**Kick-off: six-axis polishing robot on its own pedestal**

A system house that equips brass fittings works wants a six-axis robot arm. It will pick cast brass levers from a tray and press them against a belt grinder, a dusty job that fitters now do by hand. They compare several offers and expect a middle price: cheaper than a clean-room or foundry robot, but built for shift work. We plan 500 a year.

**The work**
- Payload 25 kg including the gripper, with its centre up to 100 mm ahead of the tool face and 60 mm off its axis.
- Reach 1,831 mm from the turning axis to the wrist centre.
- The belt's contact point stands 1.2 m from that axis, 1.0 to 1.6 m above the floor. The tray's nearest row is 0.5 m away and 0.9 m high.
- The levers have a 12 mm square spindle and arms reaching 110 mm from it. Belt force is up to 80 N.
- A 90° swing with full load within 1 s. Return to a taught point within ±0.1 mm.

**The site**
- Floor space 900 × 900 mm. Robot, pedestal and gripper together under 500 kg, for the site's hoist.
- Brass dust and splashes: IP54. Motor cables must stay out of the dust and away from the belt.
- If power fails, the arm must hold its pose under full load. If air fails, the gripper must keep its lever.

**What it connects to**
- Tool face ISO 9409-1-80-6-M8, so that customers can fit their own tools.
- The customer's control cabinet, by a heavy-duty size 24 B connector; 1 kW average draw.
- Shop air at 6 bar, also for a hand blow gun at the robot.

**Our side**
We are machine builders with a foundry and a machine shop. Our gear cutting stops at spur gears, and we have no gear grinder.

**Design reasoning**

**Working back from the belt**

I start at full stretch. The shoulder axis J2 lies 75 mm ahead of the turning axis J1. The lower arm is 840 mm long, and the forearm is 890 mm, raised 215 mm above the elbow axis J3: 75 + 840 + √(890² + 215²) = 1,831 mm. The links are nearly equal because of the tray, whose nearest row brings the wrist centre to about 430 mm from the shoulder. Links of 1,100 and 656 mm reach as far, but can't come nearer than their difference, 444 mm. Mine fold to 366 mm before the wrist meets the shoulder. A pedestal of 940 mm puts J2 at 1,365 mm, near the middle of the belt's band.

The holding torques follow. At J2 the payload makes 25 × 9.81 × (1.756 + 0.19) = 477 N m. I estimate the links beyond J2 at 110 kg, centred 0.88 m out, which adds 950 N m and makes about 1,430. J3 carries 25 × 9.81 × 1.11 = 272 N m plus an estimated 250. The wrist axes J4 and J5 carry 25 × 9.81 × √(0.19² + 0.06²) = 49 N m. At the belt, 80 N acts up to 500 mm from the wrist centre, which is 40 N m; the tool's own weight adds about 17, so 57 N m is the case that sizes the wrist.

A counterweight or gas spring would relieve J2, but one adds swinging mass and the other adds a sliding rod in brass dust. On these estimates a 3 kW motor just holds the arm without either: 15 N m × 121 × 0.8 efficiency = 1,450 N m.

**Cables through the joints**

Cables on the outside would be cheapest, and would hang in the dust beside a running belt. So they go through the middle of the axes. A motor in line with its reducer would block that way. I therefore set the J1, J2 and J3 motors off centre, 111, 111 and 96 mm from their axes. A spur pinion of 27 teeth turns a centre gear of 121 teeth (101 at J3) on the input of a hollow cycloidal reducer. A tube of 52 mm bore passes through each. The ratios are 121 and 112. At 4,500 rpm J1 and J2 turn at 223°/s, and I rate them at 210. J3 gives 6.4 × 112 × 0.8 = 570 N m against about 520.

The lower arm stands on one side only. A fork round the elbow would be stiffer, but its second cheek would have to pass outside the J3 motor and the folding forearm, which now have that side free. The price is that the load hangs about 220 mm beside the arm and twists it, on top of the sideways bending whenever J1 accelerates. The arm is a closed A356 casting, 112 mm deep with 8 mm walls. A web closes each hub toward the arm, 12 mm thick at J2 and 8 at J3, with a 52 mm window for the harness. At an uncapped J1 peak of 3,600 N m I estimate 59 MPa of reversed stress, close to the 60 or so that handbooks give sand-cast A356 for endless life. A break drops the load, so the controller caps J1 at 2,400 N m, or 39 MPa; that needs a test.

**A wrist with no room for motors**

A wrist motor is 60 mm square and 132 mm long, while the tool face lies 90 mm from J5. The J5 and J6 motors therefore lie side by side in the forearm, 63 mm apart. Each drives a hypoid pinion through a 24:42 spur stage. The two ring gears share J5's axis, and a bevel pair of 33:44 carries J6's drive round a 50 mm passage. J4 has the same kind of drive, with its motor slanting down from the elbow. Another hollow reducer at each axis would be more efficient, but would put its bulk and a motor at the joint itself.

The single-start pairs waste power. I estimate 60% for J4 and J5 with their spur stages, so 1.91 × 61.25 × 0.6 = 70 N m; I rate them at 62. The pinion's thrust is 62 / 0.035 = 1.8 kN, and 3.4 kN at the 120 N m peak, on taper bearings of 19 kN. J6 has a ratio of 42 and is rated at 40 N m.

J6's pinion must also turn by 18 times J5's angle. J6 at 720°/s needs 5,040 rpm, and J5 at 420°/s can add 2,205. The motor stops at 6,000, so the controller slows combined moves.

**What we make and what we buy**

At 500 a year, patterns pay and die-casting dies don't. Base and turret are sand-cast grey iron: they carry the reducers close to J1, where mass costs little torque. Lower arm, elbow, forearm and wrist are sand-cast A356, as each kilogram there loads J2 and the average power. Castings need draft, cores that can rest somewhere, and tapped fixture holes that are plugged afterwards. The pedestal is a 400 mm square tube of 8 mm wall, welded between laser-cut plates, with the robot's seat milled after welding. J2's peak of 3,600 N m pulls 5 kN, or about 10 with an upright arm's push at J2's height, on a row of three M16 anchors 720 mm from the opposite row.

We hob the spur gears in 16MnCr5 and send them out for flank grinding. A gear works makes the hypoid and bevel pairs. Three ABS covers are moulded in plain open-and-shut moulds, so the cable notches in two of them run out to the rim.

**Harness and air**

One harness rises through J1, J2, the lower arm and J3 into J4. It takes the joints' motion as twist: 170° over 950 mm at J1, or 179°/m, and 200° over 765 mm at J4, where only thin wires and an air hose remain. Six rubber-lined clamps and two glands hold it. The J1 and J2 tubes open under a shoulder cover that is open below, so each is closed by a sleeve in a sealed bearing with a gland at its end.

Air for the gripper leaves a 5/2 valve above the wrist and crosses J6 in a rotary union. The bought gripper closes by spring without air, and the valve grips without current. Fingers with a channel enclose the square spindle, so the belt can't turn the lever.

**Building and servicing it**

The reducers are prepared on the bench. Turret and base join and go onto the pedestal's dowels, and the turret swings aside to free each base bolt. Then come the J1 motor, the J2 drive, lower arm, elbow, forearm, and the wrist as a finished unit on two dowels and four M8 screws. The harness is threaded next; connector panel, tool and covers follow. Grease enters each main reducer on the motor's side and leaves through its carrier.

**Check against the memo**

- Payload: not shown yet. J2 needs 1,430 of 1,450 N m, J3 520 of 570, the wrist 57 of 62 with this gripper at the belt. The wrist is to be tested, but first its loads have to be worked out, as J4 also carries the forearm's weight beside its axis, and J5 the reaction of J6's bevel pair, with 5 N m left for either. J2's margin of 1% is smaller than the error of my estimate, and J3's 9% rests on the same guess. So the links' masses have to be computed from the model, with stronger drives if they come out too heavy, and a long hold at full stretch is to be tested. A full 25 kg tool couldn't also take 80 N at that lever: 49 + 40 N m is above the wrist's rating. Does the buyer need that? It takes a stronger wrist, and a stronger J2 drive too if that wrist weighs over 20 / (9.81 × 1.756) = 1.2 kg more.
- Reach: met, 1,831 mm. The belt needs at most 1,183 + 500 = 1,683 mm from J2, of 1,756 available. The tray is met at 430 mm.
- Swing: with an estimated 250 kg m² about J1 and its torque capped, 1.57 / 3.67 + 3.67 / 9.6 = 0.8 s. To be tested.
- Repeatability: missed at the fingertips wherever J5's load can reverse, or J4's with the wrist bent, as backlash of 0.03 mm at a lever of 35 mm becomes 0.35 mm there. Programs should keep the load one way, but can't at the tray, where the gripper hangs straight down. Both hypoid pairs need less than 0.2 × 35 / 412 = 0.017 mm, by closer shimming or a sprung gear; with that, it is to be tested.
- Floor space: met, 790 mm square. Mass: not shown to stay under 500 kg. The 440 kg on the data sheet assumes an arm of 250; my link-by-link estimates add up to about 465, before bigger stops and cable enclosures. Each piece's mass has to be summed, and the first robot weighed.
- Power failure: met. J2's brake holds 18 × 121 = 2,178 N m, J3's 898, those of J4 and J5 116 each, and J6's 80 against 15.
- Air failure: the spring's hold on the lever is to be tested.
- IP54 and 1 kW average: to be tested.
- Motor cables: away from the belt, but not wholly out of the dust, so missed in part. The shoulder cover is open below, and the J4 motor's sleeved lead crosses about 50 mm in the open between two covers. The cabinet's cables on the pedestal, the gripper valve's lead, the air hoses at wrist and gripper, and a spare signal lead also stay outside. The cables under the shoulder cover and the J4 lead need conduits, and the cabinet's cables a duct. Their bends and their ends at the plugs have to be worked out, and J4's grommets, which grip a lead of 6.5 mm, must take a thicker one. The cover stays open to cool J2's motor, which has 1% to spare, and both motors under it must be tested for heat.
- Tool face, connector and air: met, but the air union's nipples stand 3 mm proud of the tool face, so a tool without holes for them needs the union taken out. Price: not costed; castings, gear pairs and bought drives need pricing at 500 a year before we offer.
- Shift work: the life of reducers, wrist gears, bearings and twisting harness has yet to be calculated for the buyer's cycle and hours.

Some weak spots stay open. The gripper's hoses limit J5 to 140° either way. With J2 leaning far back or far forward, the lower arm can meet the connector box, its plug or the blow gun, so the controller bars those zones. A hand reaching for that gun could be crushed, so the robot runs only behind a fence, whose gate switch opens the cabinet's stop chain. That cuts the motors' power until someone resets it from outside. The switch must come with each robot, but isn't in the parts list yet, and the manual must forbid running without it. Only J1 to J3 have stops, and these absorb what is left after the brakes; an unbraked run at full speed damages them. They must halt the loaded arm at full speed without brakes (ISO 10218-1), and miss that. At J1 it means 250 × 3.67² / 2 = 1.7 kJ besides the motor's push, so pin and buffers need sizing for that, which may cost travel. At a peak of 180 N m I estimate 690 MPa at the J4 and J5 pinions' roots, above their fatigue limit of about 645, so the controller caps both axes at 120 N m, or 460 MPa. The torque caps, the barred zones, J5's limit of 140° and the slowing of combined moves go with each robot as settings for the customer's cabinet.

Still missing from the model:
- before release: bigger stops, the cables' enclosures, the gate switch, and J4 and J5 gear pairs with less backlash
- on the buyer's answer, or if the wrist's loads exceed its rating: a stronger wrist, and the J2 drive to carry it
- if the links come out too heavy: stronger J2 or J3 drives

design.py (build123d, millimetres) builds the pieces and their assembly, and ends with product, the parts list, where each made piece names the folder of its shop programs. Its other words: bodies: what moves as one, the first standing still; joins: how the copies of a body hold; joints: a tree, each at 0 in the pose drawn; stops: copies that meet at the end of a range; couples: gears, screws, belts and cables; order: each copy with the way it comes from, and how far; show: about six seconds of the product at work; stands: false if it is held, hung or bolted down; mounted: what a wall, door or bench holds; yearly: how many are made in a year; spec: the ratings, loads, sizes and flows of such a product; drives: what moves each axis; tools: tool points with their payload; unit: two parts of one bought reducer or screw; harnesses: wires and cables with their ends, holds and runs, cut to length. Part 1 of 6:

FILE: design.py
"""Six-axis hollow-wrist polishing robot (25 kg, 1831 mm reach) on its pedestal, with gripper and air lines."""

import functools
import math
from collections import namedtuple

from build123d import *

# Every link has its own frame: -x forward along the arm, -y its motor side, z up when the arm stands square.


def facing(origin, normal, x):
    """A frame at origin whose z is normal."""
    return Location(Plane(origin, x, normal))


def up(z):
    return Pos(0, 0, z)


def ring_of(pcd, count, start=0.0):
    return tuple((pcd / 2 * math.cos(a), pcd / 2 * math.sin(a)) for a in (math.radians(start + 360 * k / count) for k in range(count)))


def mirrored(*spots):
    """The spots with their mirror images in both axes."""
    return tuple(sorted({(i * x, j * y) for x, y in spots for i in (1, -1) for j in (1, -1)}))


def left(v):
    """The face v to the motor side of a link's middle plane; its x and y are the link's x and z."""
    return facing((0, -v, 0), (0, -1, 0), (1, 0, 0))


HERE, FLIP, CENTRE = Location(), Rot(180, 0, 0), ((0, 0),)

# ---------------------------------------------------------------- axes and pose
PEDESTAL_H = 940
SHOULDER_H, SHOULDER_AHEAD, ARM_L, ELBOW_RISE, FOREARM_L, FLANGE_L = 425, 75, 840, 215, 890, 90
POSE = {"J1": 90, "J2": 16.5, "J3": -18, "J4": -8, "J5": -56, "J6": 0}  # J3 counts from square to the lower arm
TRAVEL = {"J1": (-170, 170), "J2": (-100, 160), "J3": (-90, 195), "J4": (-200, 200), "J5": (-180, 180), "J6": (-450, 450)}
# These are the bare arm's ranges. The controller narrows J2 and J3 by pose, and J5 to 140 either way with this gripper, whose coiled hoses then just touch the wrist

BASE = up(PEDESTAL_H)
TURRET = BASE * Rot(0, 0, POSE["J1"] - 90)  # the base's front is +y
ARM = TURRET * Pos(-SHOULDER_AHEAD, 0, SHOULDER_H) * Rot(0, -POSE["J2"], 0)
ELBOW = ARM * up(ARM_L) * Rot(0, POSE["J3"], 0)
FOREARM = ELBOW * up(ELBOW_RISE) * Rot(-POSE["J4"], 0, 0)
HEAD = FOREARM * Pos(-FOREARM_L, 0, 0) * Rot(0, POSE["J5"], 0)
AHEAD = facing((0, 0, 0), (-1, 0, 0), (0, -1, 0))  # z forward along a link, x to its motor side, y up
TOOL = HEAD * AHEAD * up(FLANGE_L) * Rot(0, 0, POSE["J6"])

# ---------------------------------------------------------------- screws and machined features
PITCH = {3: 0.5, 4: 0.7, 5: 0.8, 6: 1, 8: 1.25, 10: 1.5, 12: 1.75, 16: 2}
CLEARANCE = {3: 3.4, 4: 4.5, 5: 5.5, 6: 6.6, 8: 9, 10: 11, 12: 13.5, 16: 18}
CAP_HEAD = {3: 5.5, 4: 7, 5: 8.5, 6: 10, 8: 13, 10: 16, 12: 18, 16: 24}  # ISO 4762
HEX_KEY = {3: 2.5, 4: 3, 5: 4, 6: 5, 8: 6, 10: 8, 12: 10, 16: 14}
LEAD_IN, SLIP, PRESS, DRAFT, STOCK = 0.5, 0.04, 0.09, 1.5, 3
PILOT_PLAY, BEARING_PRESS = 0.14, 0.01  # on large pilots; M7 seats of bearings that are set against each other
SHIM, SHIM_GAP, CLAMP_GAP = 0.5, 0.6, 0.2  # two pieces that clamp a bearing's ring stay apart, also with the thinnest shim
GEAR_PILOT, GROUND_PRESS = 4, 0.05  # how far a gear's joint face lies inside its bearing; interference of ground tubes and sleeves
CORD = 1.5  # of the O-rings round spigots; flat joints of covers and gear cases take liquid gasket, which is not drawn
SQUEEZED, KEYWAY = 0.8, 0.45  # depth of an O-ring's groove in cords, and of a hub's keyway in key widths
DOWEL, LARGE_DOWEL, FOOT_DOWEL = (6, 16), (8, 16), (12, 30)
# The harness lies in rubber-lined clamps, each screwed on the end of a post
SHORT_POST_L, POST_L, LONG_POST_L, TALL_POST_L, COVER_WASHER_T = 25, 70, 100, 195, 1.6
CLAMP_W, CLAMP_BAND, CLAMP_LINER, CLAMP_TAB = 15, 1, 2, 9.5  # the tab counts from the bundle to the screw
J1_BUNDLE, ARM_BUNDLE, WRIST_BUNDLE, J4_LEAD = 18, 14, 10, 6.5  # as gripped

# A row of screws: z = 0 is the joint face, the heads sit at z = grip, sunk by sink.
Bolts = namedtuple("Bolts", "at spots d length grip sink", defaults=(0,))
# Holes go down from z = 0; thread is the tapped depth; kind is "drill", "flat" or "ream"; fine is the pitch of a fine thread.
Holes = namedtuple("Holes", "at spots d depth thread kind fine", defaults=(0, "drill", 0))
# A milled recess w by h with corner radius r, from its floor at z = 0 up to height; a fit has a lead-in at that height.
Recess = namedtuple("Recess", "at w h r height island fit", defaults=(0, False))
CLAMP_SCREW = Bolts(HERE, CENTRE, 6, 12, 2 * CLAMP_BAND + COVER_WASHER_T)


def pitch_of(holes):
    return holes.fine or PITCH.get(holes.d, 0)


def tapped(b, frame=HERE, through=0, spare=2):
    """The thread runs spare pitches past the screws' tips, and the drill as far again."""
    reach = b.length - b.grip + spare * PITCH[b.d]
    return [Holes(frame * b.at, b.spots, b.d, through or reach + spare * PITCH[b.d], through or reach)]


def cleared(b, frame=HERE, from_joint=False):
    if from_joint:
        return [Holes(frame * b.at * FLIP, flipped(b.spots), CLEARANCE[b.d], b.grip)]
    top = frame * b.at * up(b.grip + b.sink)
    return [Holes(top, b.spots, CAP_HEAD[b.d] + 1, b.sink, 0, "flat")] * bool(b.sink) + [Holes(top * up(-b.sink), b.spots, CLEARANCE[b.d], b.grip)]


def faced(at, d, height=2 * STOCK, island=0):
    return [Recess(at, d, d, d / 2, height, island)]


def seat(at, d, depth):
    """A bore that fits, from z = 0 down."""
    return [Recess(at * up(-depth), d, d, d / 2, depth, 0, True)]


def spotted(b, d, height=2 * STOCK):
    return [Holes(b.at * up(height), b.spots, d, height, 0, "flat")]


def sealed_seat(at, d, depth):
    """A seat whose mouth is stepped for an O-ring round the spigot."""
    floor = at * up(-SQUEEZED * CORD)
    return faced(floor, d + 2.8 * CORD, SQUEEZED * CORD) + seat(floor, d, depth - SQUEEZED * CORD)


def ported(b, spot, depth):
    """Ports for lubricant plugs M10 x 1."""
    return [*spotted(b, 18, spot), Holes(b.at, b.spots, b.d, depth, depth if depth < 14 else 11, fine=1)]


def dowel_holes(at, spots, play=0.0, size=DOWEL):
    return [Holes(at, spots, size[0] + play, size[1] / 2 + 1, 0, "ream")]


def flipped(spots):
    """The spots as seen from the other face."""
    return [(x, -y) for x, y in spots]


def index_mark(spot, normal):
    return Holes(Location(Plane(spot, z_dir=normal)) * up(1), CENTRE, 2.5, 3)


def heads(b, *frames):
    return [frame * b.at * Pos(x, y, b.grip) for frame in frames for x, y in b.spots]


# ---------------------------------------------------------------- pedestal and base
FLOOR_W, FLOOR_T, TOP_W, TOP_T, VENT_D = 790, 12, 490, 20, 40
COLUMN_W, COLUMN_WALL, COLUMN_R = 400, 8, 20
COLUMN_L = PEDESTAL_H - FLOOR_T - TOP_T
ANCHORS = Bolts(HERE, mirrored((360, 295), (295, 360), (0, 360), (360, 0)), 16, FLOOR_T, FLOOR_T)
TIE_MOUNTS = tuple(left(COLUMN_W / 2) * Pos(x, z) for x, z in ((-112, 667), (-116, 424), (-88, 140)))
FOOT_W, FOOT_T, WASHER_T, BASE_H, BASE_R, DECK_Z, WELL_Z = 390, 22, 3, 229, 166, 150, 163
BASE_BOLTS = Bolts(HERE, mirrored((165, 165)), 16, 45, FOOT_T + WASHER_T)
FOOT_DOWELS = ((-175, 126), (175, -126))
BOX_W, BOX_H, BOX_FRONT = 286, 190, 232
PANEL = left(BOX_FRONT) * Pos(0, 104)
PANEL_W, PANEL_H, PANEL_T, PANEL_WINDOW = 276, 164, 6, (236, 124)
PANEL_BOLTS = Bolts(HERE, mirrored((128, 72), (0, 72)), 5, 12, PANEL_T)
SOCKET_AT, SOCKET_CUT, HOOD = Pos(-44, 18, PANEL_T), (108, 35), (120, 43)  # size 24 B heavy-duty housing
SOCKET_BOLTS = Bolts(SOCKET_AT, mirrored((65, 16)), 4, 10, 4)
BATTERY_AT, BATTERY_CUT = Pos(-68, -38, PANEL_T), (64, 34)
BATTERY_BOLTS = Bolts(BATTERY_AT, mirrored((40, 0)), 4, 10, 4)
AIR_INLET_AT, BREATHER_AT, HOOK_AT = Pos(92, -48, PANEL_T), Pos(92, 48, PANEL_T), Pos(112, 22, PANEL_T)
EARTH_AT, EARTH_H = Pos(20, -50) * FLIP, 14
BASE_EARTH, PEDESTAL_EARTH = Bolts(up(DECK_Z) * FLIP, ((62, 70),), 6, 10, 0), Bolts(HERE, ((105, -105),), 6, 10, 0)
BOARD_W, BOARD_H, BOARD_T, BOARD_LIFT = 64, 44, 1.6, 10
BOARD_AT = Pos(52, 0, -BOARD_LIFT) * FLIP * Rot(0, 0, 90)
BOARD_BOLTS = Bolts(HERE, mirrored((27, 17)), 3, 6, BOARD_T)
# Castings are screwed to the mill's fixture through tapped holes, which are plugged afterwards.
BASE_FIXINGS = Holes(up(WELL_Z), ring_of(260, 4, 20), 6, WELL_Z - DECK_Z, WELL_Z - DECK_Z)
WELL_DRAINS = [Holes(Rot(0, 0, turn) * facing((BASE_R + 1, 0, WELL_Z + 4.5), (1, 0, 0), (0, 1, 0)), CENTRE, 8, 20) for turn in (50, 160)]  # to the outside
BASE_POST = Bolts(up(DECK_Z) * FLIP, ((-52, 74),), 8, 12, 0)
HOSE_UNION, HOSE_UNION_L = facing((108, -276, -664), (1, 0, 0), (0, 1, 0)), 36

# ---------------------------------------------------------------- J1 to J3: hollow cycloidal reducers
# A drive's frame: z = 0 is the carrier's output face, +z points to the motor, +x to the motor's pinion.
# As robot makers do, the motors are ordered with short, reduced shafts that suit the pinions, and with an oil seal inside the pilot, as they stand in the gears' lubricant.
Motor = namedtuple("Motor", "square flange stator brake encoder pilot pilot_h pcd screw screw_l shaft collar reach key end o_ring")
BIG_MOTOR = Motor(130, 15, 146, 38, 34, 110, 4, 145, 8, 25, 19, 8, 46, (6, 28), 6, (115, 2))
MID_MOTOR = Motor(100, 10, 108, 32, 30, 80, 4, 115, 6, 20, 19, 8, 46, (6, 28), 6, (85, 2))
SMALL_MOTOR = Motor(60, 8, 84, 26, 22, 50, 2.5, 70, 5, 16, 11, 4, 23.5, (4, 14), 4, (53, 1.5))
Drive = namedtuple("Drive", "flange body carrier teeth ratio motor case_bolts carrier_bolts washer")
CASE_FLANGE, CASE_FACE, CASE_END, CARRIER_END, PILOT_H = 36, 58, 68, 66, 4
WHEEL_Z, WHEEL_W, WHEEL_WEB, WHEEL_BORE, CHAMBER_END, MOTOR_FACE = 78, 16, 8, 78, 98, 124
LARGE = Drive(250, 208, 172, 121, 27, BIG_MOTOR, Bolts(up(CASE_FACE) * FLIP, ring_of(230, 12, 15), 10, 40, 22), Bolts(FLIP, ring_of(144, 12, 15), 12, 50, 24), (13, 24, 2.5))
SMALL = Drive(204, 170, 140, 101, 30, MID_MOTOR, Bolts(up(CASE_FACE) * FLIP, ring_of(187, 10, 18), 8, 40, 22), Bolts(FLIP, ring_of(118, 12, 15), 10, 60, 38), (10.5, 20, 2))
MAIN_MODULE, MAIN_PINION, MAIN_PINION_W, MAIN_PINION_L = 1.5, 27, 20, 39
# The spur gears go out to have their flanks ground to ISO 1328 grade 6 after hardening; the shop has no gear grinder and hobs them to size
BACKLASH, OUTPUT_BACKLASH = 0.025, 0.015  # taken off each tooth of the motors' spur stages, and of the wrist's hypoid and bevel pairs
INPUT_BEARING, TUBE_SEAL, TUBE_D, TUBE_BORE = (70, 90, 10), (60, 75, 8), 60, 52
# The J1 and J2 tubes open under the shoulder cover. Each is closed by a sleeve that stands still with the turret and runs in a sealed bearing in the tube's mouth;
# the gland on its far end seals and clamps the harness, which turns in no seal. The J3 and J4 tubes join closed rooms.
SLEEVE_BEARING, GLAND_SLEEVE_L, GLAND_H = (40, TUBE_BORE, 7), 110, 35
GLAND_THREAD = Holes(up(GLAND_SLEEVE_L), CENTRE, 32, 14, 14, fine=1.5)
WHEEL_BOLTS = Bolts(HERE, ring_of(92, 6), 5, 16, WHEEL_WEB)
TUBE_BOLTS, TUBE_O_RING = Bolts(FLIP, ring_of(80, 4, 45), 4, 12, 5), (65, CORD)
# Grease enters each gear chamber on the motor's side, passes the reducer and leaves through its carrier, which a dowel clocks.
OUTLET_TURN, OUTLET_O_RING, CARRIER_DOWEL_TURN = 90, (10, CORD), 270
TURRET_Z = 232
ARM_Y2, ARM_Y3 = 172, 140  # the carriers' faces on the lower arm
J1_TURN, J2_TURN, J3_TURN = -16, 210, -32  # where the motors lie round their axes
J1_DRIVE = up(TURRET_Z - CASE_FACE) * Rot(0, 0, J1_TURN)  # in base and turret
J2_DRIVE = left(-ARM_Y2) * Pos(-SHOULDER_AHEAD, SHOULDER_H) * Rot(0, 0, J2_TURN)  # in the turret
J3_DRIVE = left(-ARM_Y3) * Rot(0, 0, J3_TURN)  # in the elbow
J2_HUB, J3_HUB = left(-ARM_Y2), left(-ARM_Y3) * Pos(0, ARM_L)  # in the lower arm


def pinion_at(drive):
    return Pos(MAIN_MODULE * (drive.teeth + MAIN_PINION) / 2, 0, MOTOR_FACE)


def carrier_screws(drive):
    return drive.carrier_bolts._replace(grip=drive.carrier_bolts.grip + drive.washer[2])


def on_carrier(drive, turn):
    """A spot between two of a carrier's screws."""
    return ring_of(2 * math.hypot(*drive.carrier_bolts.spots[0]) - 4, 1, turn)


def motor_bolts(m):
    return Bolts(HERE, ring_of(m.pcd, 4, 45), m.screw, m.screw_l, m.flange)


# A motor's frame: z = 0 is its flange face, the body lies at +z, the sockets look along +x.
J1_MOTOR = J1_DRIVE * pinion_at(LARGE) * Rot(0, 0, -90 - J1_TURN)
J2_MOTOR = J2_DRIVE * pinion_at(LARGE) * Rot(0, 0, -J2_TURN)
J3_MOTOR = J3_DRIVE * pinion_at(SMALL) * Rot(0, 0, 180 - J3_TURN)

# ---------------------------------------------------------------- turret and shoulder cover
# Rows of a lofted body: height, x from and to, y from and to, fullness of the front and of the rear half.
PLATE_Z, PAD_Z = 291, TURRET_Z - CASE_FACE + MOTOR_FACE
TURRET_ROWS = ((TURRET_Z - STOCK, -172, 212, -190, 159, 2.1, 2), (262, -200, 215, -197, 162, 2.5, 2.2), (278, -236, 217, -203, 164, 3.5, 2.42), (286, -248, 217.5, -205, 164.5, 4.1, 2.52), (PLATE_Z, -250, 218, -206, 165, 4.2, 2.55))
UPRIGHT_R, UPRIGHT_FRONT, LUG_END, LUG_Y = 131, -243, 242, -40
SHOULDER_ROWS = ((PAD_Z, -256, 264, -212, 152, 4.2, 2.3), (380, -251, 259, -207, 147, 4.2, 2.3), (440, -246, 254, -201, 143, 4.2, 2.3), (480, -220, 247, -188, 135, 3.8, 2.3),
                 (515, -172, 226, -165, 120, 3.2, 2.3), (548, -98, 190, -130, 90, 2.6, 2.3), (568, -25, 148, -92, 52, 2.2, 2.2), (576, 30, 100, -55, 10, 2, 2))
TURRET_POCKETS = ((140, 20, 66, 99), (149, 32, 180, 64), (149, 32, 269, 26), (166, 24, -21, 36), (140, 20, 24, 4))  # radius, width, start, angle; underneath
CHIN_POCKET = (-168, 82)
TURRET_FIXINGS = Holes(up(PLATE_Z), ((-140, -51), (56, -138), (126, 61), (0, 140)), 6, 20, 15)
COVER_WALL = 3.5
COVER_POST_L = 230
COVER_POSTS = Bolts(up(PAD_Z), ((-40, -70), (189, -52), (150, 56)), 8, 12, 0)
SHOULDER_BOLTS = Bolts(up(PAD_Z + COVER_POST_L), COVER_POSTS.spots, 8, 12, COVER_WALL)
TURRET_POST = Bolts(up(PAD_Z), ((J1_BUNDLE / 2 + CLAMP_TAB, -80),), 8, 12, 0)
SLEEVE_TAB, SLEEVE_LIFT = SLEEVE_BEARING[0] / 2 + CLAMP_TAB, SLEEVE_BEARING[0] / 2 + CLAMP_LINER + CLAMP_BAND
J1_SLEEVE_POST = Bolts(left(-SLEEVE_LIFT - SHORT_POST_L), ((-SLEEVE_TAB, 385),), 6, 10, 0)
J2_SLEEVE_POST = Bolts(up(SHOULDER_H - SLEEVE_LIFT - LONG_POST_L), ((SLEEVE_TAB - SHOULDER_AHEAD, -36),), 8, 12, 0)
EYES = (Bolts(up(PAD_Z), ((220, LUG_Y),), 10, 17, 0), Bolts(up(534), ((-138, 64),), 10, 17, 0))
# J1's stop pin hangs outside the base and meets a lug on its skirt. Its neck holds the drive's peak torque and takes up an overrun by bending,
# at 36 kN, which is 70% of what its socket bears. It is then unscrewed from above and renewed
J1_STOP_TURN, J1_STOP_R, STOP_SHANK, STOP_NECK = 41, 184, (32, 62), (20, 65)
J1_STOP, J1_BUFFER = Rot(0, 0, J1_STOP_TURN) * Pos(J1_STOP_R, 0, 258), (STOP_NECK[0], 26, 26)
J1_STOP_SCREW = Bolts(up(STOP_SHANK[1]), CENTRE, 10, 25, 10)
STOP_LUG_ROWS = ((FOOT_T, 210, 46, 22), (140, 207, 42, 18.5), (178, 206, 28, 17.4), (192, 205.6, 18.5, 16.9), (200, 205.4, 16.5, 16.5), (220, 205, 16, 16))  # height, reach, half widths at root and tip
J1_INLET = Bolts(left(194), ((-34, 266),), 10, 8, 0)
J1_OUTLET = Holes(Rot(0, 0, J1_TURN + OUTLET_TURN) * facing((BASE_R, 0, WELL_Z - 1), (1, 0, 0), (0, 1, 0)), CENTRE, 10, 108, 11, fine=1)  # through a bead in the well
J2_INLET = Bolts(left(MOTOR_FACE - ARM_Y2), ((-75, 497),), 10, 8, 0)

# ---------------------------------------------------------------- lower arm
# An outline is a chain of arcs joined by tangents, counter-clockwise: centre and radius, negative where it is hollow.
Hub = namedtuple("Hub", "z r window cover bolts")
HUB_FACE, HUB_COVER_T = 284, 3
HUBS = (Hub(0, 120, 192, 226, Bolts(HERE, ring_of(210, 6), 5, 12, HUB_COVER_T)), Hub(ARM_L, 98, 152, 184, Bolts(HERE, ring_of(169, 6), 5, 12, HUB_COVER_T)))
ARM_OUTLINE = ((0, 0, HUBS[0].r), (10, 125, 218), (-720, 440, 1012), (45, 740, 191), (0, ARM_L, HUBS[1].r), (41, 720, -27), (-640, 530, -733), (-53, 143, -32))
ARM_INNER, ARM_OUTER, ARM_EDGE, ARM_WALL = ARM_Y2 - PILOT_H, 280, 22, 8
# A web closes each hub toward the arm and ties its floor to its rim, against the sideways bending from J1. The harness passes through a window in it
Web = namedtuple("Web", "centre r leg wall window_turn")  # r is its inside; it runs on straight along leg to meet the arm's back
HUB_WEBS = (Web((-6, -6), 113, -150, 12, 40), Web((0, ARM_L), 91, 150, 8, -40))
HUB_COVERS = tuple(left(-HUB_FACE) * Pos(0, hub.z) * FLIP for hub in HUBS)
PORTS, PORT_D, PORT_CAP_D = ((177, 572), (173, 391), (132, 218)), 56, 64
# A buffer is a polyurethane ring on a steel core, whose spigot takes the blow. It stops what is left after the controller's limits and the brakes, and holds twice the drive's peak torque without a set.
BUFFER_D, BUFFER_H, BUFFER_CORE, BUFFER_COLLAR = 48, 26, 30, (44, 3)
BUFFER_SPIGOT, J2_SPIGOT_L, J3_SPIGOT_L, STOP_RIB_H = 36, 36, 14, 40
J2_BUFFER = left(-ARM_INNER + 2) * Pos(71, 139)
J2_STOP = Bolts(up(-J2_SPIGOT_L), CENTRE, 12, 70, J2_SPIGOT_L + BUFFER_H / 2, BUFFER_H / 2)
J3_STOP_RIBS = ((121, 703, 136, 36, -4), (142, 767, 72, 38, 83))  # centre, size, slant: J3's buffer meets the first when folded, the second when thrown back
ARM_PADS = ((243, 478, 28, 96, 14), (221, 280, 26, 78, -14), (144, 299, 98, 86, -15))  # centre, size, slant
PAD_HOLES = Holes(left(-ARM_INNER + 2), ((235, 510), (251, 446), (227, 304), (215, 256)), 6, ARM_WALL + 2, ARM_WALL + 2)
HUB_FLOORS = (J2_HUB * up(-LARGE.carrier_bolts.grip) * FLIP, J3_HUB * up(-SMALL.carrier_bolts.grip) * FLIP)
ARM_POST = Bolts(left(20 - ARM_OUTER), ((180, 380),), 6, 10, 0)  # reached through the middle port
ARM_EARTH = ARM_POST._replace(spots=((182, 402),))
ARM_OUTLETS = [Holes(at, flipped(on_carrier(drive, OUTLET_TURN)), 10, drive.carrier_bolts.grip + 3, 11, fine=1) for at, drive in zip(HUB_FLOORS, (LARGE, SMALL))]

# ---------------------------------------------------------------- elbow and J4
ELBOW_OUTLINE = ((125, -88, 92), (162, 2, 48), (-24, 124, -74), (-135, 185, 30), (-190, 185, 28), (-178, 85, 42), (150, 170, 348))
ELBOW_NEAR, ELBOW_FAR, ELBOW_EDGE, ELBOW_WALL, ELBOW_DISC_R, COVER_SEAT = 52, 60, 20, 7, 110, 54
DOME_ROWS = ((COVER_SEAT, -68, 192, -138, 44, 2.6, 3.4), (100, -63, 187, -133, 40, 2.5, 3.4), (140, -42, 178, -124, 29, 2.3, 3.2), (165, -4, 165, -112, 12, 2.1, 2.8), (180, 40, 142, -92, -10, 2, 2.3), (185, 70, 116, -70, -32, 2, 2))
GASKET_W, GASKET_T, GASKET_GAP, DOME_BEAD = 10, 5, 1.5, 1.5  # the cover's ears stand on the bosses and hold its rim this gap above them, which squeezes the sponge strip by 30%
GASKET_LAND = ELBOW_NEAR - COVER_SEAT
DOME_BOLTS = Bolts(left(COVER_SEAT), ((53, -152), (85, -152), (16, 53), (-78, -28), (203, -47)), 5, 16, COVER_WALL + GASKET_GAP)
DOME_EARS = ((69, -143, 60, 38), (16, 47, 22, 30), (-72, -28, 30, 22), (197, -47, 30, 22))  # centre and size
LEAD_GROMMET = (16, 12, 16, 9)  # a cover's notch for the J4 motor's lead: width at the rim and at the top, height, and the groove for the wall
LEAD_NOTCHES = (Pos(-45, 14.5, COVER_SEAT + GASKET_GAP) * Rot(0, 0, 44), Pos(-88.5, 36.5, ELBOW_NEAR) * Rot(0, 0, 50))
J4_COVER_RINGS = ((COVER_SEAT, ((-254, 208), (-165, 240), (-86, 218), (-76, 48), (-98, 22), (-170, 24), (-240, 102))),
                  (200, ((-234, 160), (-183, 184), (-92, 177), (-84, 45), (-101, 26), (-166, 28), (-212, 90))),
                  (231, ((-192, 116), (-170, 127), (-99, 112), (-96, 62), (-106, 51), (-162, 52), (-184, 84))))
J4_COVER_BOLTS = Bolts(left(COVER_SEAT), ((-112, 11), (-140, 12)), 5, 12, COVER_WALL)
J4_COVER_POST = Bolts(left(COVER_SEAT), ((-192, 98),), 6, 10, 0)
J4_COVER_SCREW = Bolts(left(COVER_SEAT + POST_L), J4_COVER_POST.spots, 6, 12, COVER_WALL)
SHOULDER_SCREWS, WELL_SCREW = (b._replace(length=16, grip=COVER_WALL + COVER_WASHER_T) for b in (SHOULDER_BOLTS, J4_COVER_SCREW))
GUIDE_T = 6
GUIDE_BOLTS = Bolts(left(0), ((36, 88), (72, 66)), 6, 16, GUIDE_T)
ELBOW_POST = Bolts(left(MOTOR_FACE - ARM_Y3), ((-ARM_BUNDLE / 2 - CLAMP_TAB, -54),), 6, 10, 0)
NECK_POST = ELBOW_POST._replace(spots=((-42, -31),))
TOOL_SOCKET, TOOL_SOCKET_ENDS = left(-ELBOW_FAR) * Pos(-150, 95) * FLIP, (-12, 10)
GROMMET_D, FOREARM_GROMMET = 22, left(40) * Pos(-520, 24) * FLIP
J4_AXIS = up(ELBOW_RISE) * AHEAD  # in the elbow; what follows counts forward from J3
BARREL_REAR, BARREL_FRONT, BARREL_R, BARREL_BORE = 97, 226, 92, 156
J4_BEARING, J4_BEARING_AT, J4_SEAL, NOSE_END = (100, 150, 20), 202, (110, 130, 12), 258
SPINDLE_D, SPINDLE_PILOT, SPINDLE_FACE, SPINDLE_END, J4_PINION_AT, J4_TUBE = 146, 90, 276, J4_BEARING_AT + GEAR_PILOT, 166, (89, 222)
NOSE_BOLTS = Bolts(up(BARREL_FRONT), ring_of(165, 12, 15), 5, 20, 8, 24)
REAR_BOLTS = Bolts(up(BARREL_REAR) * FLIP, ring_of(169, 6), 5, 16, 5, 5)
SPINDLE_BOLTS = Bolts(up(SPINDLE_FACE) * FLIP, ring_of(128, 12, 15), 6, 20, 9, 7)
# A sealed conduit takes the wrist's harness from the elbow's back to the J4 bore. The bundle fills two fifths of it, and twists along it.
CONDUIT_D, CONDUIT_BORE, CONDUIT_BEND, CONDUIT_GRIP, CONDUIT_NUT, CONDUIT_LEAN = 20, 17, 32, 14, 7, 10
CONDUIT_PAD, REAR_HUB = (-29, 58), 75
CONDUIT_FOOT = Holes(Pos(CONDUIT_PAD[0], 0, CONDUIT_PAD[1]) * Rot(DRAFT, 0, 0) * Pos(0, -22), CENTRE, 25, 17, 17, fine=1.5)
CONDUIT_HEAD = Holes(up(REAR_HUB) * Rot(0, 0, CONDUIT_LEAN - 90) * FLIP, CENTRE, CONDUIT_FOOT.d, 9, 9, fine=CONDUIT_FOOT.fine)
J4_RING_BOLTS = Bolts(up(SPINDLE_END) * FLIP, ring_of(82, 12), 6, 35, 22)

# ---------------------------------------------------------------- wrist gearing
# A stage's frame: z = 0 is the face under the gear case, on the hypoid pinion's axis; +z points to the motor.
WRIST_MODULE, WRIST_PINION, WRIST_WHEEL, WRIST_PINION_W, WRIST_WHEEL_W = 1, 24, 42, 10, 7
STAGE_CENTRES = WRIST_MODULE * (WRIST_PINION + WRIST_WHEEL) / 2
CASE_T, CASE_POCKET, WHEEL_HUB, WHEEL_SEAT, WRIST_PINION_L = 28, 20, 6, 14, 20
Taper = namedtuple("Taper", "bore outside width cone cup")  # a taper roller bearing, ISO 355: d, D, T, B and C
PINION_BEARING, PINION_SLEEVE, LOCK_NUT = Taper(17, 40, 13.25, 12, 11), (17, 24), (12, 22, 5)  # 30203, back to back
# A high-ratio hypoid pair with a cylindrical pinion: axial module, the pinion's starts, the ring's teeth, the pinion's pitch radius,
# its offset (negative for a left hand), the radii between which the ring has teeth, and the thread's ends from the ring's axis.
Hypoid = namedtuple("Hypoid", "module starts teeth radius offset face thread")
HYPOIDS = J4_HYPOID, J5_HYPOID, J6_HYPOID = Hypoid(2, 1, 35, 8.5, -28, (54, 70), (48, 68)), Hypoid(2, 1, 35, 8.5, 28, (54, 70), (48, 68)), Hypoid(1.5, 2, 36, 7, -19, (33, 49), (24, 48))
FLANK_SLOPE, RING_ROOT, RING_TIP, THREAD_ROOT = math.tan(math.radians(20)), -1.2, 0.9, -1.1  # heights in modules
RUN_OUT = 1.75  # in modules: the thread's root rises into the shank over this length, behind the ring's last tooth, and leaves no undercut
J4_SEAT, J4_HOUSING_T, J4_SPIGOT, J4_SPIGOT_L = 90, 14, 50, 16
J4_STAGE = Pos(-J4_PINION_AT, 0, ELBOW_RISE) * Rot(135, 0, 0) * Pos(0, -J4_HYPOID.offset, J4_SEAT + J4_HOUSING_T)  # in the elbow
J4_CASE = (17, 98, 78, 12)  # centre, length, width, corner radius
J4_HOUSING_BOLTS = Bolts(up(-J4_HOUSING_T), mirrored((24, 23)), 6, 16, 7, 7)
J4_CASE_BOLTS = Bolts(HERE, ((-8, 31), (-8, -31), (49, 32), (49, -32)), 5, 30, 21, 7)
J4_DOWELS = ((8, 32), (56, 0))
J4_MOTOR = J4_STAGE * Pos(STAGE_CENTRES, 0, CASE_T) * Rot(0, 0, 270)
FOREARM_END, FOREARM_FLANGE, MOTOR_PITCH = 684, 15, 63
WRIST_FACE = AHEAD * up(FOREARM_END + CASE_T) * FLIP  # in the forearm; x to the motor side, y down
PINIONS = J5_PINION, J6_PINION = (114, -J5_HYPOID.offset), (118, -J6_HYPOID.offset)
MOTOR_SPLAYS = [math.degrees(math.asin((math.copysign(MOTOR_PITCH / 2, y) - y) / STAGE_CENTRES)) for _, y in PINIONS]
J5_STAGE, J6_STAGE = (WRIST_FACE * Pos(*spot) * Rot(0, 0, 180 - splay) for spot, splay in zip(PINIONS, MOTOR_SPLAYS))
J5_MOTOR, J6_MOTOR = (stage * Pos(STAGE_CENTRES, 0, CASE_T) * Rot(0, 0, 180 + splay) for stage, splay in zip((J5_STAGE, J6_STAGE), MOTOR_SPLAYS))
# The rings' pitch planes, with z toward the pinion.
J4_TEETH, J5_TEETH, J6_TEETH = up(J4_PINION_AT + J4_HYPOID.radius) * FLIP, up(J5_PINION[0] - J5_HYPOID.radius), up(J6_PINION[0] - J6_HYPOID.radius)
WRIST_CASE = (94.5, 113, 164, 11)
WRIST_CASE_BOLTS = Bolts(up(CASE_T) * FLIP, ((48, 72), (48, -72)), 8, 35, 19, 9)
WRIST_FLANGE_BOLTS = Bolts(up(CASE_T), ((141, 72), (141, -72)), 8, 35, FOREARM_FLANGE)  # from behind, where the wrist is not in the driver's way
WRIST_BOLTS = Bolts(HERE, ((86, 69), (86, -69), (121, 67), (121, -67)), 8, 35, 19, 9)
WRIST_DOWELS, FOREARM_DOWELS = ((103, 70), (103, -70)), ((103, -73), (66, 73))  # all in blind holes, outside the gear pocket
CARTRIDGE_L, RETAINER_T, RETAINER, CUP_SHOULDER = 98, 8, (47, 104, 12), 36
# The retainer clamps cup, bearing spacer and cup on the housing's shoulder; the lock nut clamps cone, preload spacer, cone, gear spacer and gear on the pinion's collar.
SPACER_L = CARTRIDGE_L - RETAINER_T - 2 * PINION_BEARING.cup
PRELOAD_SPACER = (*PINION_SLEEVE, SPACER_L + 2 * (PINION_BEARING.width - PINION_BEARING.cone))
GEAR_SPACER = (*PINION_SLEEVE, RETAINER_T + PINION_BEARING.cup - PINION_BEARING.width)
RETAINER_AT = facing((Vector(J5_PINION) + Vector(J6_PINION)) / 2, (0, 0, 1), (Vector(J6_PINION) - Vector(J5_PINION)).cross(Vector(0, 0, 1)))
RETAINER_SEAT = WRIST_FACE * up(-RETAINER_T)
RETAINER_BOLTS = Bolts(RETAINER_AT, mirrored((13, 0), (13, 45)), 5, 20, RETAINER_T)
J5_AXIS = left(0) * Pos(-FOREARM_L, 0)  # in the forearm; left(0) in the head
WRIST_R, WRIST_INNER, WRIST_OUTER, WRIST_MID, WRIST_CHAMBER = 86, 62, 143, 102, 146
J5_BEARING_AT, WRIST_BEARING, WRIST_SEAL = 73, (70, 100, 13), (80, 95, 6)
J5_FLOOR = J5_BEARING_AT + WRIST_BEARING[2]
J5_CLAMP_BOLTS = Bolts(up(J5_FLOOR), ring_of(113, 8), 4, 16, 5)
J5_RING_BOLTS = Bolts(up(J5_FLOOR - GEAR_PILOT), ring_of(54, 8), 6, 25, 11, 7)
WRIST_OUTLINE = ((0, 0, WRIST_R), (-84, 52, 16), (10, 0, 116), (-84, -52, 16))
WRIST_COVER_BOLTS = Bolts(up(WRIST_OUTER), tuple((x, side * y) for x, y in ((64, 47), (-7, 78), (-86, 53)) for side in (1, -1)), 4, 16, 4, 12)
TRANSFER_BEARING, TRANSFER_AT = Taper(25, 42, 12, 12, 9), (51, 70)  # 32905, back to back
TRANSFER_SPACER = (25, 32, TRANSFER_AT[1] - TRANSFER_AT[0] - TRANSFER_BEARING.width)
PINION_SHIM, TRANSFER_SHIM, WRIST_GEAR_SHIM, J4_GEAR_SHIM = (17, 22), (25, 32), (70, 80), (100, 120)  # set the meshes
J6_COVER_SHIM, J4_COVER_SHIM = (88, 99.5), (130, 149.5)  # take up the outer rings' end play
BEVEL_MODULE, BEVEL_PINION, BEVEL_GEAR, BEVEL_FACE = 2, 33, 44, 13
HEAD_R, HEAD_REAR, HEAD_BORE, HEAD_WINDOW, J6_BEARING_AT = 60, -50, 93, 72, 46
HEAD_FRONT = J6_BEARING_AT + WRIST_BEARING[2] + 2
HEAD_CAP = left(0) * FLIP * up(HEAD_R)
HEAD_CAP_BOLTS = Bolts(HERE, ring_of(84, 4, 45), 4, 12, 4)
# Each of the wrist's three oil rooms has two ports with flush plugs: one fills while the other vents, and J4 turns them down to drain.
# The head's pair gives its level when the two stand side by side.
CHAMBER_PORTS = [Holes(J5_AXIS * Rot(0, 0, turn) * facing((WRIST_R, 0, 125), (1, 0, 0), (0, 1, 0)), CENTRE, 10, 14, 14, fine=1) for turn in (105, -105)]
CASE_PORTS = Holes(facing((WRIST_CASE[0] - WRIST_CASE[1] / 2, 0, CASE_POCKET / 2), (-1, 0, 0), (0, 1, 0)), ((-38, 0), (28, 0)), 10, 32, 11, fine=1)
HEAD_PORTS = Holes(up(HEAD_CAP_BOLTS.grip), mirrored((26, 0)), 10, 8, 8, fine=1)
J6_RETAINER_BOLTS = Bolts(up(HEAD_FRONT), ring_of(109, 8, 22.5), 4, 16, 5.5, 4.5)
J6_SEAL, J6_TUBE, PASSAGE = (55, 68, 8), (-52, 38), 50
UNION_BOLTS = Bolts(up(HEAD_REAR) * FLIP, ring_of(80, 3), 4, 10, 4)
J6_BEARING_END = J6_BEARING_AT + WRIST_BEARING[2]
FLANGE_BOLTS = Bolts(up(J6_BEARING_END - GEAR_PILOT), ring_of(61, 12, 15), 4, 25, 17, 18)
# An O-ring lies in the vee between the chamfers of bevel gear and tool flange and presses on the bearing's bore; it keeps the head's oil out of the passage and the screw holes.
FLANGE_O_RING, FLANGE_VEE = (67, CORD), 1.2
FLANGE_O_RING_AT, FLANGE_O_RING_STRETCHED = FLANGE_BOLTS.at * up(-(SHIM_GAP + SQUEEZED * CORD) / 2), WRIST_BEARING[0] - (1 + SQUEEZED) * CORD

# ---------------------------------------------------------------- forearm and wrist housing
# Forearm stations: distance from J3, inner and outer side, top, bottom, and the chamfers at the inner side, the outer top and the belly.
FOREARM_STATIONS = ((SPINDLE_FACE - 2, -58, 100, 58, -104, 34, 26, 60), (306, -54, 136, 66, -122, 32, 4, 54), (372, 40, 136, 73, -122, 10, 6, 52), (612, 40, 136, 75, -110, 8, 7, 40), (666, 40, 136, 79, -81, 8, 9, 10))
FOREARM_WALL, FOREARM_SEAT, FOREARM_RIDGE = 7, 132, 160
FOREARM_COVER = (308, 660, -68, 66)  # from, to, bottom, top
BACK_PAD = (-465, -88, 79)  # the middle of its face
FOREARM_BOLTS = Bolts(left(FOREARM_SEAT), tuple((-u, z) for u in (322, 425, 545, 648) for z in (-57, 55)), 5, 16, 5, 14)
NECK_ROWS = ((709, 56, 150, -81, 80, 2.9, 2.9), (730, 57, 149, -80, 79, 2.9, 2.9), (756, 60, 148, -58, 78, 2.6, 3.2), (790, 63, 147, -49, 79, 2.6, 3.5), (835, 65, 144, -54, 80, 2.6, 3.5), (880, 68, 138, -68, 82, 2.6, 3.2))

# ---------------------------------------------------------------- tool
FLANGE_D = 100  # ISO 9409-1-80-6-M8
TOOL_BOLTS = Bolts(HERE, ring_of(80, 6, 30), 8, 20, 11)
TOOL_PIN = ((40, 0),)
ADAPTER_L, ADAPTER_D, AIR_PORT_Z, AIR_PORT_TURNS, HOSE_PITCH, NIPPLE_D = 82, 60, 44, (0, 90), 12, 5
GRIPPER_PLATE_D, GRIPPER_PLATE_T = 102, 14
GRIPPER_PLATE_BOLTS = Bolts(up(ADAPTER_L), ring_of(44, 6, 30), 6, 20, 7, 7)
GRIPPER_Z = ADAPTER_L + GRIPPER_PLATE_T
GRIPPER_W, GRIPPER_L, JAW_H, JAW_END, STEM_W = 108, 118, 16, 58, 12
JAW_STROKE, JAW_RESERVE = 8, 5  # a jaw opens and closes so far from where its finger meets the nominal spindle
GRIPPER, FLOW_VALVE_Z, GRIPPER_PORT_Z, FITTING_L = up(GRIPPER_Z), 38, 98, 17
GRIPPER_BOLTS = Bolts(GRIPPER, mirrored((31, 31)), 6, 30, 18, GRIPPER_L - 18)  # outside the cylinder of bore 63
FINGER_L, FINGER_W, FINGER_FOOT, FINGER_PAD, CHEEK_H = 92, 22, 16, 26, 3.5
GRIPPER_PILOT = (20, 3)
GRIPPER_PIN, GRIPPER_DOWEL = ((22, 0),), (DOWEL[0], DOWEL[1] + GRIPPER_PLATE_T)  # clocks plate and gripper on the adapter
FINGERS = tuple(GRIPPER * up(GRIPPER_L + JAW_H) * Rot(0, 0, turn) for turn in (0, 180))
FINGER_BOLTS = Bolts(HERE, ((32.5, 0), (48, 0)), 8, 30, FINGER_FOOT)
CENTRING_SLEEVE = (8.4, 12, 6)  # one round each finger screw, half in the jaw and half in the finger
VALVE_PLATE = Pos(-FOREARM_END - CASE_T / 2, 0, WRIST_CASE[2] / 2)  # on top of the gear case, beside the gripper's sweep
VALVE_PLATE_T = 5
VALVE_PLATE_BOLTS = Bolts(HERE, ((0, -66), (0, -130)), 5, 12, VALVE_PLATE_T)
VALVE_AT = Pos(6, -108, VALVE_PLATE_T)
VALVE_BOLTS = Bolts(VALVE_AT, ((-22, -9), (-2, 9)), 3, 20, 17)

# ---------------------------------------------------------------- mastering
# Two jig-drilled marks line up at each axis's zero. They give the motor's turn, and its absolute encoder the angle within that turn
INDEX_MARKS = {
    "Base": [index_mark((164, 0, 222), (1, 0, 0))],
    "Turret": [index_mark((0, 160, 239), (0, 1, 0)), index_mark((Pos(-SHOULDER_AHEAD, 106, SHOULDER_H) * Rot(0, -35, 0) * Pos(UPRIGHT_R, 0)).position, Vector(1, 0).rotate(Axis.Y, -35))],
    "Lower arm": [index_mark(Vector(UPRIGHT_R + 3, ARM_INNER).rotate(Axis.Y, -35), (0, -1, 0)), index_mark((0, 142, ARM_L + 84), (0, 0, 1))],
    "J3 stop ring": [index_mark(Vector(0, SMALL.flange / 2, 6).rotate(Axis.Z, -J3_TURN), Vector(0, 1).rotate(Axis.Z, -J3_TURN))],
    "J4 nose ring": [index_mark((0, 75, NOSE_END - 4), (0, 3, 2))],
    "J4 spindle": [index_mark((0, SPINDLE_D / 2, NOSE_END + 7), (0, 1, 0))],
    "Wrist housing": [index_mark((-FOREARM_L, -WRIST_INNER, HEAD_R + 4), (0, 1, 0))],
    "Wrist head": [index_mark((0, 0, HEAD_R), (0, 0, 1))],
    "J6 retainer": [index_mark((0, HEAD_R, HEAD_FRONT + 6), (0, 1, 0))],
    "Tool flange": [index_mark((0, FLANGE_D / 2, HEAD_FRONT + 16), (0, 1, 0))],
}


# ================================================================ shapes that several pieces share
LOW = (Align.CENTER, Align.CENTER, Align.MIN)
HIGH = (Align.CENTER, Align.CENTER, Align.MAX)


def broken(profile):
    """The corners of a profile; a third number breaks that corner with a chamfer."""
    points = []
    for k, corner in enumerate(profile):
        here = Vector(corner[:2])
        sides = [here + (Vector(other[:2]) - here).normalized() * corner[2] for other in (profile[k - 1], profile[(k + 1) % len(profile)])] if len(corner) > 2 else [here]
        points += [(p.X, p.Y) for p in sides]
    return points


def turned(*profile):
    """A profile of (radius, z) revolved about z."""
    with BuildPart() as part:
        with BuildSketch(Plane.XZ):
            with BuildLine():
                Polyline(*broken(profile), close=True)
            make_face()
        revolve(axis=Axis.Z)
    return part.part


def rod(d, z0, z1, bore=0):
    return turned((bore / 2, z0), (d / 2, z0), (d / 2, z1), (bore / 2, z1))


def boss(d, z0, z1, draft=2):
    """A round boss, d across at z1, that widens toward z0."""
    return turned((0, z0), (d / 2 + abs(z1 - z0) * math.tan(math.radians(draft)), z0), (d / 2, z1), (0, z1))


def pad(w, h, r, z0, z1, draft=0):
    """A rounded block, w by h at z0, that narrows toward z1."""
    with BuildPart() as part:
        with BuildSketch(Plane.XY.offset(z0)):
            RectangleRounded(w, h, r)
        extrude(amount=z1 - z0, taper=draft)
    return part.part


def prism(points, z0, z1, r=0):
    with BuildPart() as part:
        with BuildSketch(Plane.XY.offset(z0)) as outline:
            Polygon(*points, align=None)
            if r:
                fillet(outline.vertices(), r)
        extrude(amount=z1 - z0, dir=(0, 0, 1))
    return part.part


def faceted(rings):
    """A ruled loft through polygons, each given as (z, corners)."""
    return Solid.make_loft([Wire.make_polygon([(x, y, z) for x, y in corners]) for z, corners in rings], ruled=True)


def oblong(x0, x1, y0, y1):
    return ((x0, y0), (x1, y0), (x1, y1), (x0, y1))

def arc_chain(arcs, inset=0.0):
    """The face inside a chain of arcs and their common tangents."""
    arcs = [(Vector(x, y), r - inset) for x, y, r in arcs]
    tangents = []
    for (a, ra), (b, rb) in zip(arcs, arcs[1:] + arcs[:1]):
        normal = (b - a).normalized().rotate(Axis.Z, -math.degrees(math.acos((ra - rb) / (b - a).length)))
        tangents.append((a + normal * ra, b + normal * rb))
    with BuildSketch() as outline:
        with BuildLine():
            for (start, end), (onward, _) in zip(tangents, tangents[1:] + tangents[:1]):
                Line(start, end)
                TangentArc(end, onward, tangent=end - start)
        make_face()
    return outline.sketch


def slab(arcs, above, below, edge, inset=0.0):
    """A cast body on an outline: drafted both ways from z = 0, with rounded edges. With inset, the room inside it."""
    with BuildPart() as part:
        extrude(arc_chain(arcs, inset), amount=below - inset, dir=(0, 0, 1), taper=DRAFT)
        mirror(about=Plane.XY, mode=Mode.REPLACE)
        extrude(arc_chain(arcs, inset), amount=above - inset, dir=(0, 0, 1), taper=DRAFT)
        ends = part.faces().sort_by(Axis.Z)
        fillet(ends[0].edges() + ends[-1].edges(), edge - inset)
    return part.part


def oval(z, x0, x1, y0, y1, front, rear, lean=0.0):
    """A section between an ellipse (fullness 2) and a rectangle; both halves lean in from their joint by lean, the draft."""
    x, y, half, edges = (x0 + x1) / 2, (y0 + y1) / 2, (y1 - y0) / 2, []
    for reach, power in ((x1 - x, rear), (x0 - x, front)):
        points = []
        for k in range(17):
            c, s = math.cos(k * math.pi / 16), math.sin(k * math.pi / 16)
            radius = (abs(c) ** power + abs(s) ** power) ** (-1 / power)
            points.append(Vector(x + reach * radius * s, y + (half - lean * abs(reach) * radius * s) * radius * c, z))
        ways = [Vector(way * reach, -lean * abs(reach), 0) * (math.pi / 16) for way in (1, -1)]
        edges.append(Edge.make_spline(points, ways, parameters=list(range(17)), scale=False))
    return Wire(edges)


def even(rows, count=18):
    """Rows at even steps, on curves that pass through the given ones and never overshoot them."""
    steps = [math.hypot(b[0] - a[0], max(abs(v - u) for u, v in zip(a[1:5], b[1:5]))) for a, b in zip(rows, rows[1:])]
    rates = [[(v - u) / h for u, v in zip(a, b)] for a, b, h in zip(rows, rows[1:], steps)]
    slopes = [rates[0], *([2 * p * q / (p + q) if p * q > 0 else 0 for p, q in zip(a, b)] for a, b in zip(rates, rates[1:])), rates[-1]]
    out = []
    for i in range(count):
        s, k = i * sum(steps) / (count - 1), 0
        while k < len(steps) - 1 and s > steps[k]:
            s, k = s - steps[k], k + 1
        t, h = s / steps[k], steps[k]
        out.append([(1 + 2 * t) * (1 - t) ** 2 * a + t * (1 - t) ** 2 * h * p + t * t * (3 - 2 * t) * b + t * t * (t - 1) * h * q for a, b, p, q in zip(rows[k], rows[k + 1], slopes[k], slopes[k + 1])])
    return out


def lofted(rows, lean=0.0):
    return Solid.make_loft([oval(*row, lean) for row in even(rows)])


def dome_room(rows, wall):
    """The room under a lofted dome: its sections moved in by the wall, and on past the open rim."""
    rows, inner = even(rows), []
    for k, row in enumerate(rows):
        a, b = rows[max(k - 1, 0)], rows[min(k + 1, len(rows) - 1)]
        slopes = [abs(b[i] - a[i]) / (b[0] - a[0]) for i in range(1, 5)]
        drop = wall * math.sin(math.atan(sum(slopes) / 4))
        insets = [wall * math.hypot(1, s) - drop * s for s in slopes]
        inner.append((row[0] - (drop if k else 1), *(row[i] + (-1) ** (i + 1) * insets[i - 1] for i in range(1, 5)), *row[5:]))
    return Solid.make_loft([oval(*row) for row in inner])


def cutters(cuts):
    """The solids that a list of machined features takes away."""
    solids = []
    for cut in cuts:
        if isinstance(cut, Holes):
            r, core = cut.d / 2, (cut.d - pitch_of(cut)) / 2
            step = [(r, -cut.thread), (core, -cut.thread), (core, -cut.depth)] if 0 < cut.thread < cut.depth else [(r, -cut.depth)]
            hole = turned((0, 0), (r, 0), *step, (0, -cut.depth))
            solids += [cut.at * Pos(x, y) * hole for x, y in cut.spots]
        elif cut.w > 2 * cut.r or cut.h > 2 * cut.r:
            solids.append(cut.at * pad(cut.w, cut.h, cut.r, 0, cut.height))
        else:
            r, i, h = cut.r, cut.island / 2, cut.height
            outer = [(r, h - LEAD_IN), (r + LEAD_IN, h)] if cut.fit and not i else [(r, h)]
            inner = [(i - LEAD_IN, h), (i, h - LEAD_IN)] if cut.fit and i else [(i, h)]
            solids.append(cut.at * turned((i, 0), (r, 0), *outer, *inner))
    return solids


def flank(module, teeth, backlash=BACKLASH):
    """Three points of an involute flank from root to tip: radius, and angle from the tooth's middle."""
    pitch = module * teeth / 2
    base = pitch * math.cos(math.radians(20))
    involute = lambda r: math.tan(a := math.acos(min(base / r, 1))) - a
    half = (math.pi * module / 2 - backlash) / (2 * pitch) + involute(pitch)
    return [(r, half - involute(r)) for r in (pitch - 1.25 * module, pitch, pitch + module)]


def gear_face(module, teeth):
    """A spur gear's outline, with a tooth on +x."""
    polar = lambda r, a: (r * math.cos(a), r * math.sin(a))
    flanks = [[polar(r, 2 * math.pi * k / teeth + side * a) for r, a in flank(module, teeth)[::-side]] for k in range(teeth) for side in (-1, 1)]
    edges = [edge for this, onward in zip(flanks, flanks[1:] + flanks[:1]) for edge in (Edge.make_three_point_arc(*this), Edge.make_line(this[-1], onward[0]))]
    return Face(Wire(edges))


def keyway(shaft, key, z0, z1):
    """The keyway of a hub, DIN 6885, on +x."""
    return prism(oblong(0, shaft / 2 + KEYWAY * key, -key / 2, key / 2), z0, z1)


def key_at(shaft, key, z):
    return facing((shaft / 2 - 0.6 * key, 0, z), (1, 0, 0), (0, 0, 1))


def coil(centres, radius, turns, first, last, d, phase=0):
    """A coiled hose round a curve through centres; first and last are its straight tails, each from the fitting outward."""
    spine, points, count = Edge.make_spline([Vector(c) for c in centres]), [], round(turns * 6)
    for k in range(count + 1):
        along, angle = spine % (k / count), math.radians(phase + 60 * k)
        across = Vector(0, 1, 0).cross(along).normalized()
        points.append(spine @ (k / count) + (across * math.cos(angle) + along.cross(across) * math.sin(angle)) * radius)
    tails = Edge.make_line(*first), Edge.make_line(*last[::-1])
    path = Edge.make_spline([Vector(first[1]), *points, Vector(last[1])], [tails[0] % 0, tails[1] % 0], scale=False)
    pieces = 2 * math.ceil(turns) + 2
    with BuildPart() as hose:
        with BuildSketch(Plane(first[0], z_dir=tails[0] % 0)):
            Circle(d / 2)
        sweep(path=Wire([tails[0], *(path.trim(k / pieces, (k + 1) / pieces) for k in range(pieces)), tails[1]]))
    return hose.part


# ================================================================ standard parts
@functools.cache
def make_cap_screw(d, length):
    with BuildPart() as screw:
        add(turned((0, -length), (d / 2, -length, 0.4), (d / 2, 0), (CAP_HEAD[d] / 2, 0), (CAP_HEAD[d] / 2, d, d / 12), (0, d)))
        with BuildSketch(Plane.XY.offset(d)):
            RegularPolygon(HEX_KEY[d] / 2, 6, major_radius=False)
        extrude(amount=-0.55 * d, mode=Mode.SUBTRACT)
    return screw.part


def screws(b, *frames):
    return [at * make_cap_screw(b.d, b.length) for at in heads(b, *frames)]


def hexagon(flats, z0, z1):
    with BuildPart() as part:
        with BuildSketch(Plane.XY.offset(z0)):
            RegularPolygon(flats / 2, 6, major_radius=False)
        extrude(amount=z1 - z0)
    return part.part


@functools.cache
def make_anchor():
    with BuildPart() as anchor:  # stud, washer and nut, down to the floor
        add(turned((0, -FLOOR_T), (8, -FLOOR_T), (8, 0), (15, 0), (15, 3), (8, 3), (8, 24, 1.5), (0, 24)))
        add(hexagon(24, 3, 18))
    return anchor.part


@functools.cache
def make_post(length, d=6, flats=10, stud=10, top=0):
    """A standoff with a spanner hexagon at its foot; top is the thread in its end, where that is not the stud's."""
    with BuildPart() as post:
        add([hexagon(flats, 0, 10), rod(flats - 0.5, 0, length)])
        Cylinder(d / 2, stud, align=HIGH)
        with Locations(up(length)):
            Hole((top or d) / 2, 2 * (top or d))
    return post.part


def clamp_centre(d):
    return Pos(-d / 2 - CLAMP_TAB, 0, d / 2 + CLAMP_LINER + CLAMP_BAND)


@functools.cache
def make_clamp_band(d):
    """A cable clamp as its screw, at the origin, has drawn it shut; the bundle runs along y."""
    x, _, z = clamp_centre(d).position
    with BuildPart() as band:
        with BuildSketch() as tab:
            Polygon(*oblong(x, CLAMP_W / 2, -CLAMP_W / 2, CLAMP_W / 2), align=None)
            fillet(tab.vertices().group_by(Axis.X)[-1], 6)
            Circle(3.2, mode=Mode.SUBTRACT)
        extrude(amount=2 * CLAMP_BAND)
        with Locations(clamp_centre(d) * left(0)):
            Cylinder(z - SLIP, CLAMP_W)
            Cylinder(z - CLAMP_BAND, CLAMP_W, mode=Mode.SUBTRACT)
    return band.part


@functools.cache
def make_clamp_liner(d):
    squeeze = (1 - SQUEEZED) * CLAMP_LINER if d == SLEEVE_BEARING[0] else 0  # a bundle gives, a sleeve does not
    with BuildPart() as liner:
        add(clamp_centre(d) * left(0) * rod(d + 2 * CLAMP_LINER, -CLAMP_W / 2 - 1, CLAMP_W / 2 + 1, d - 2 * squeeze))
    return liner.part
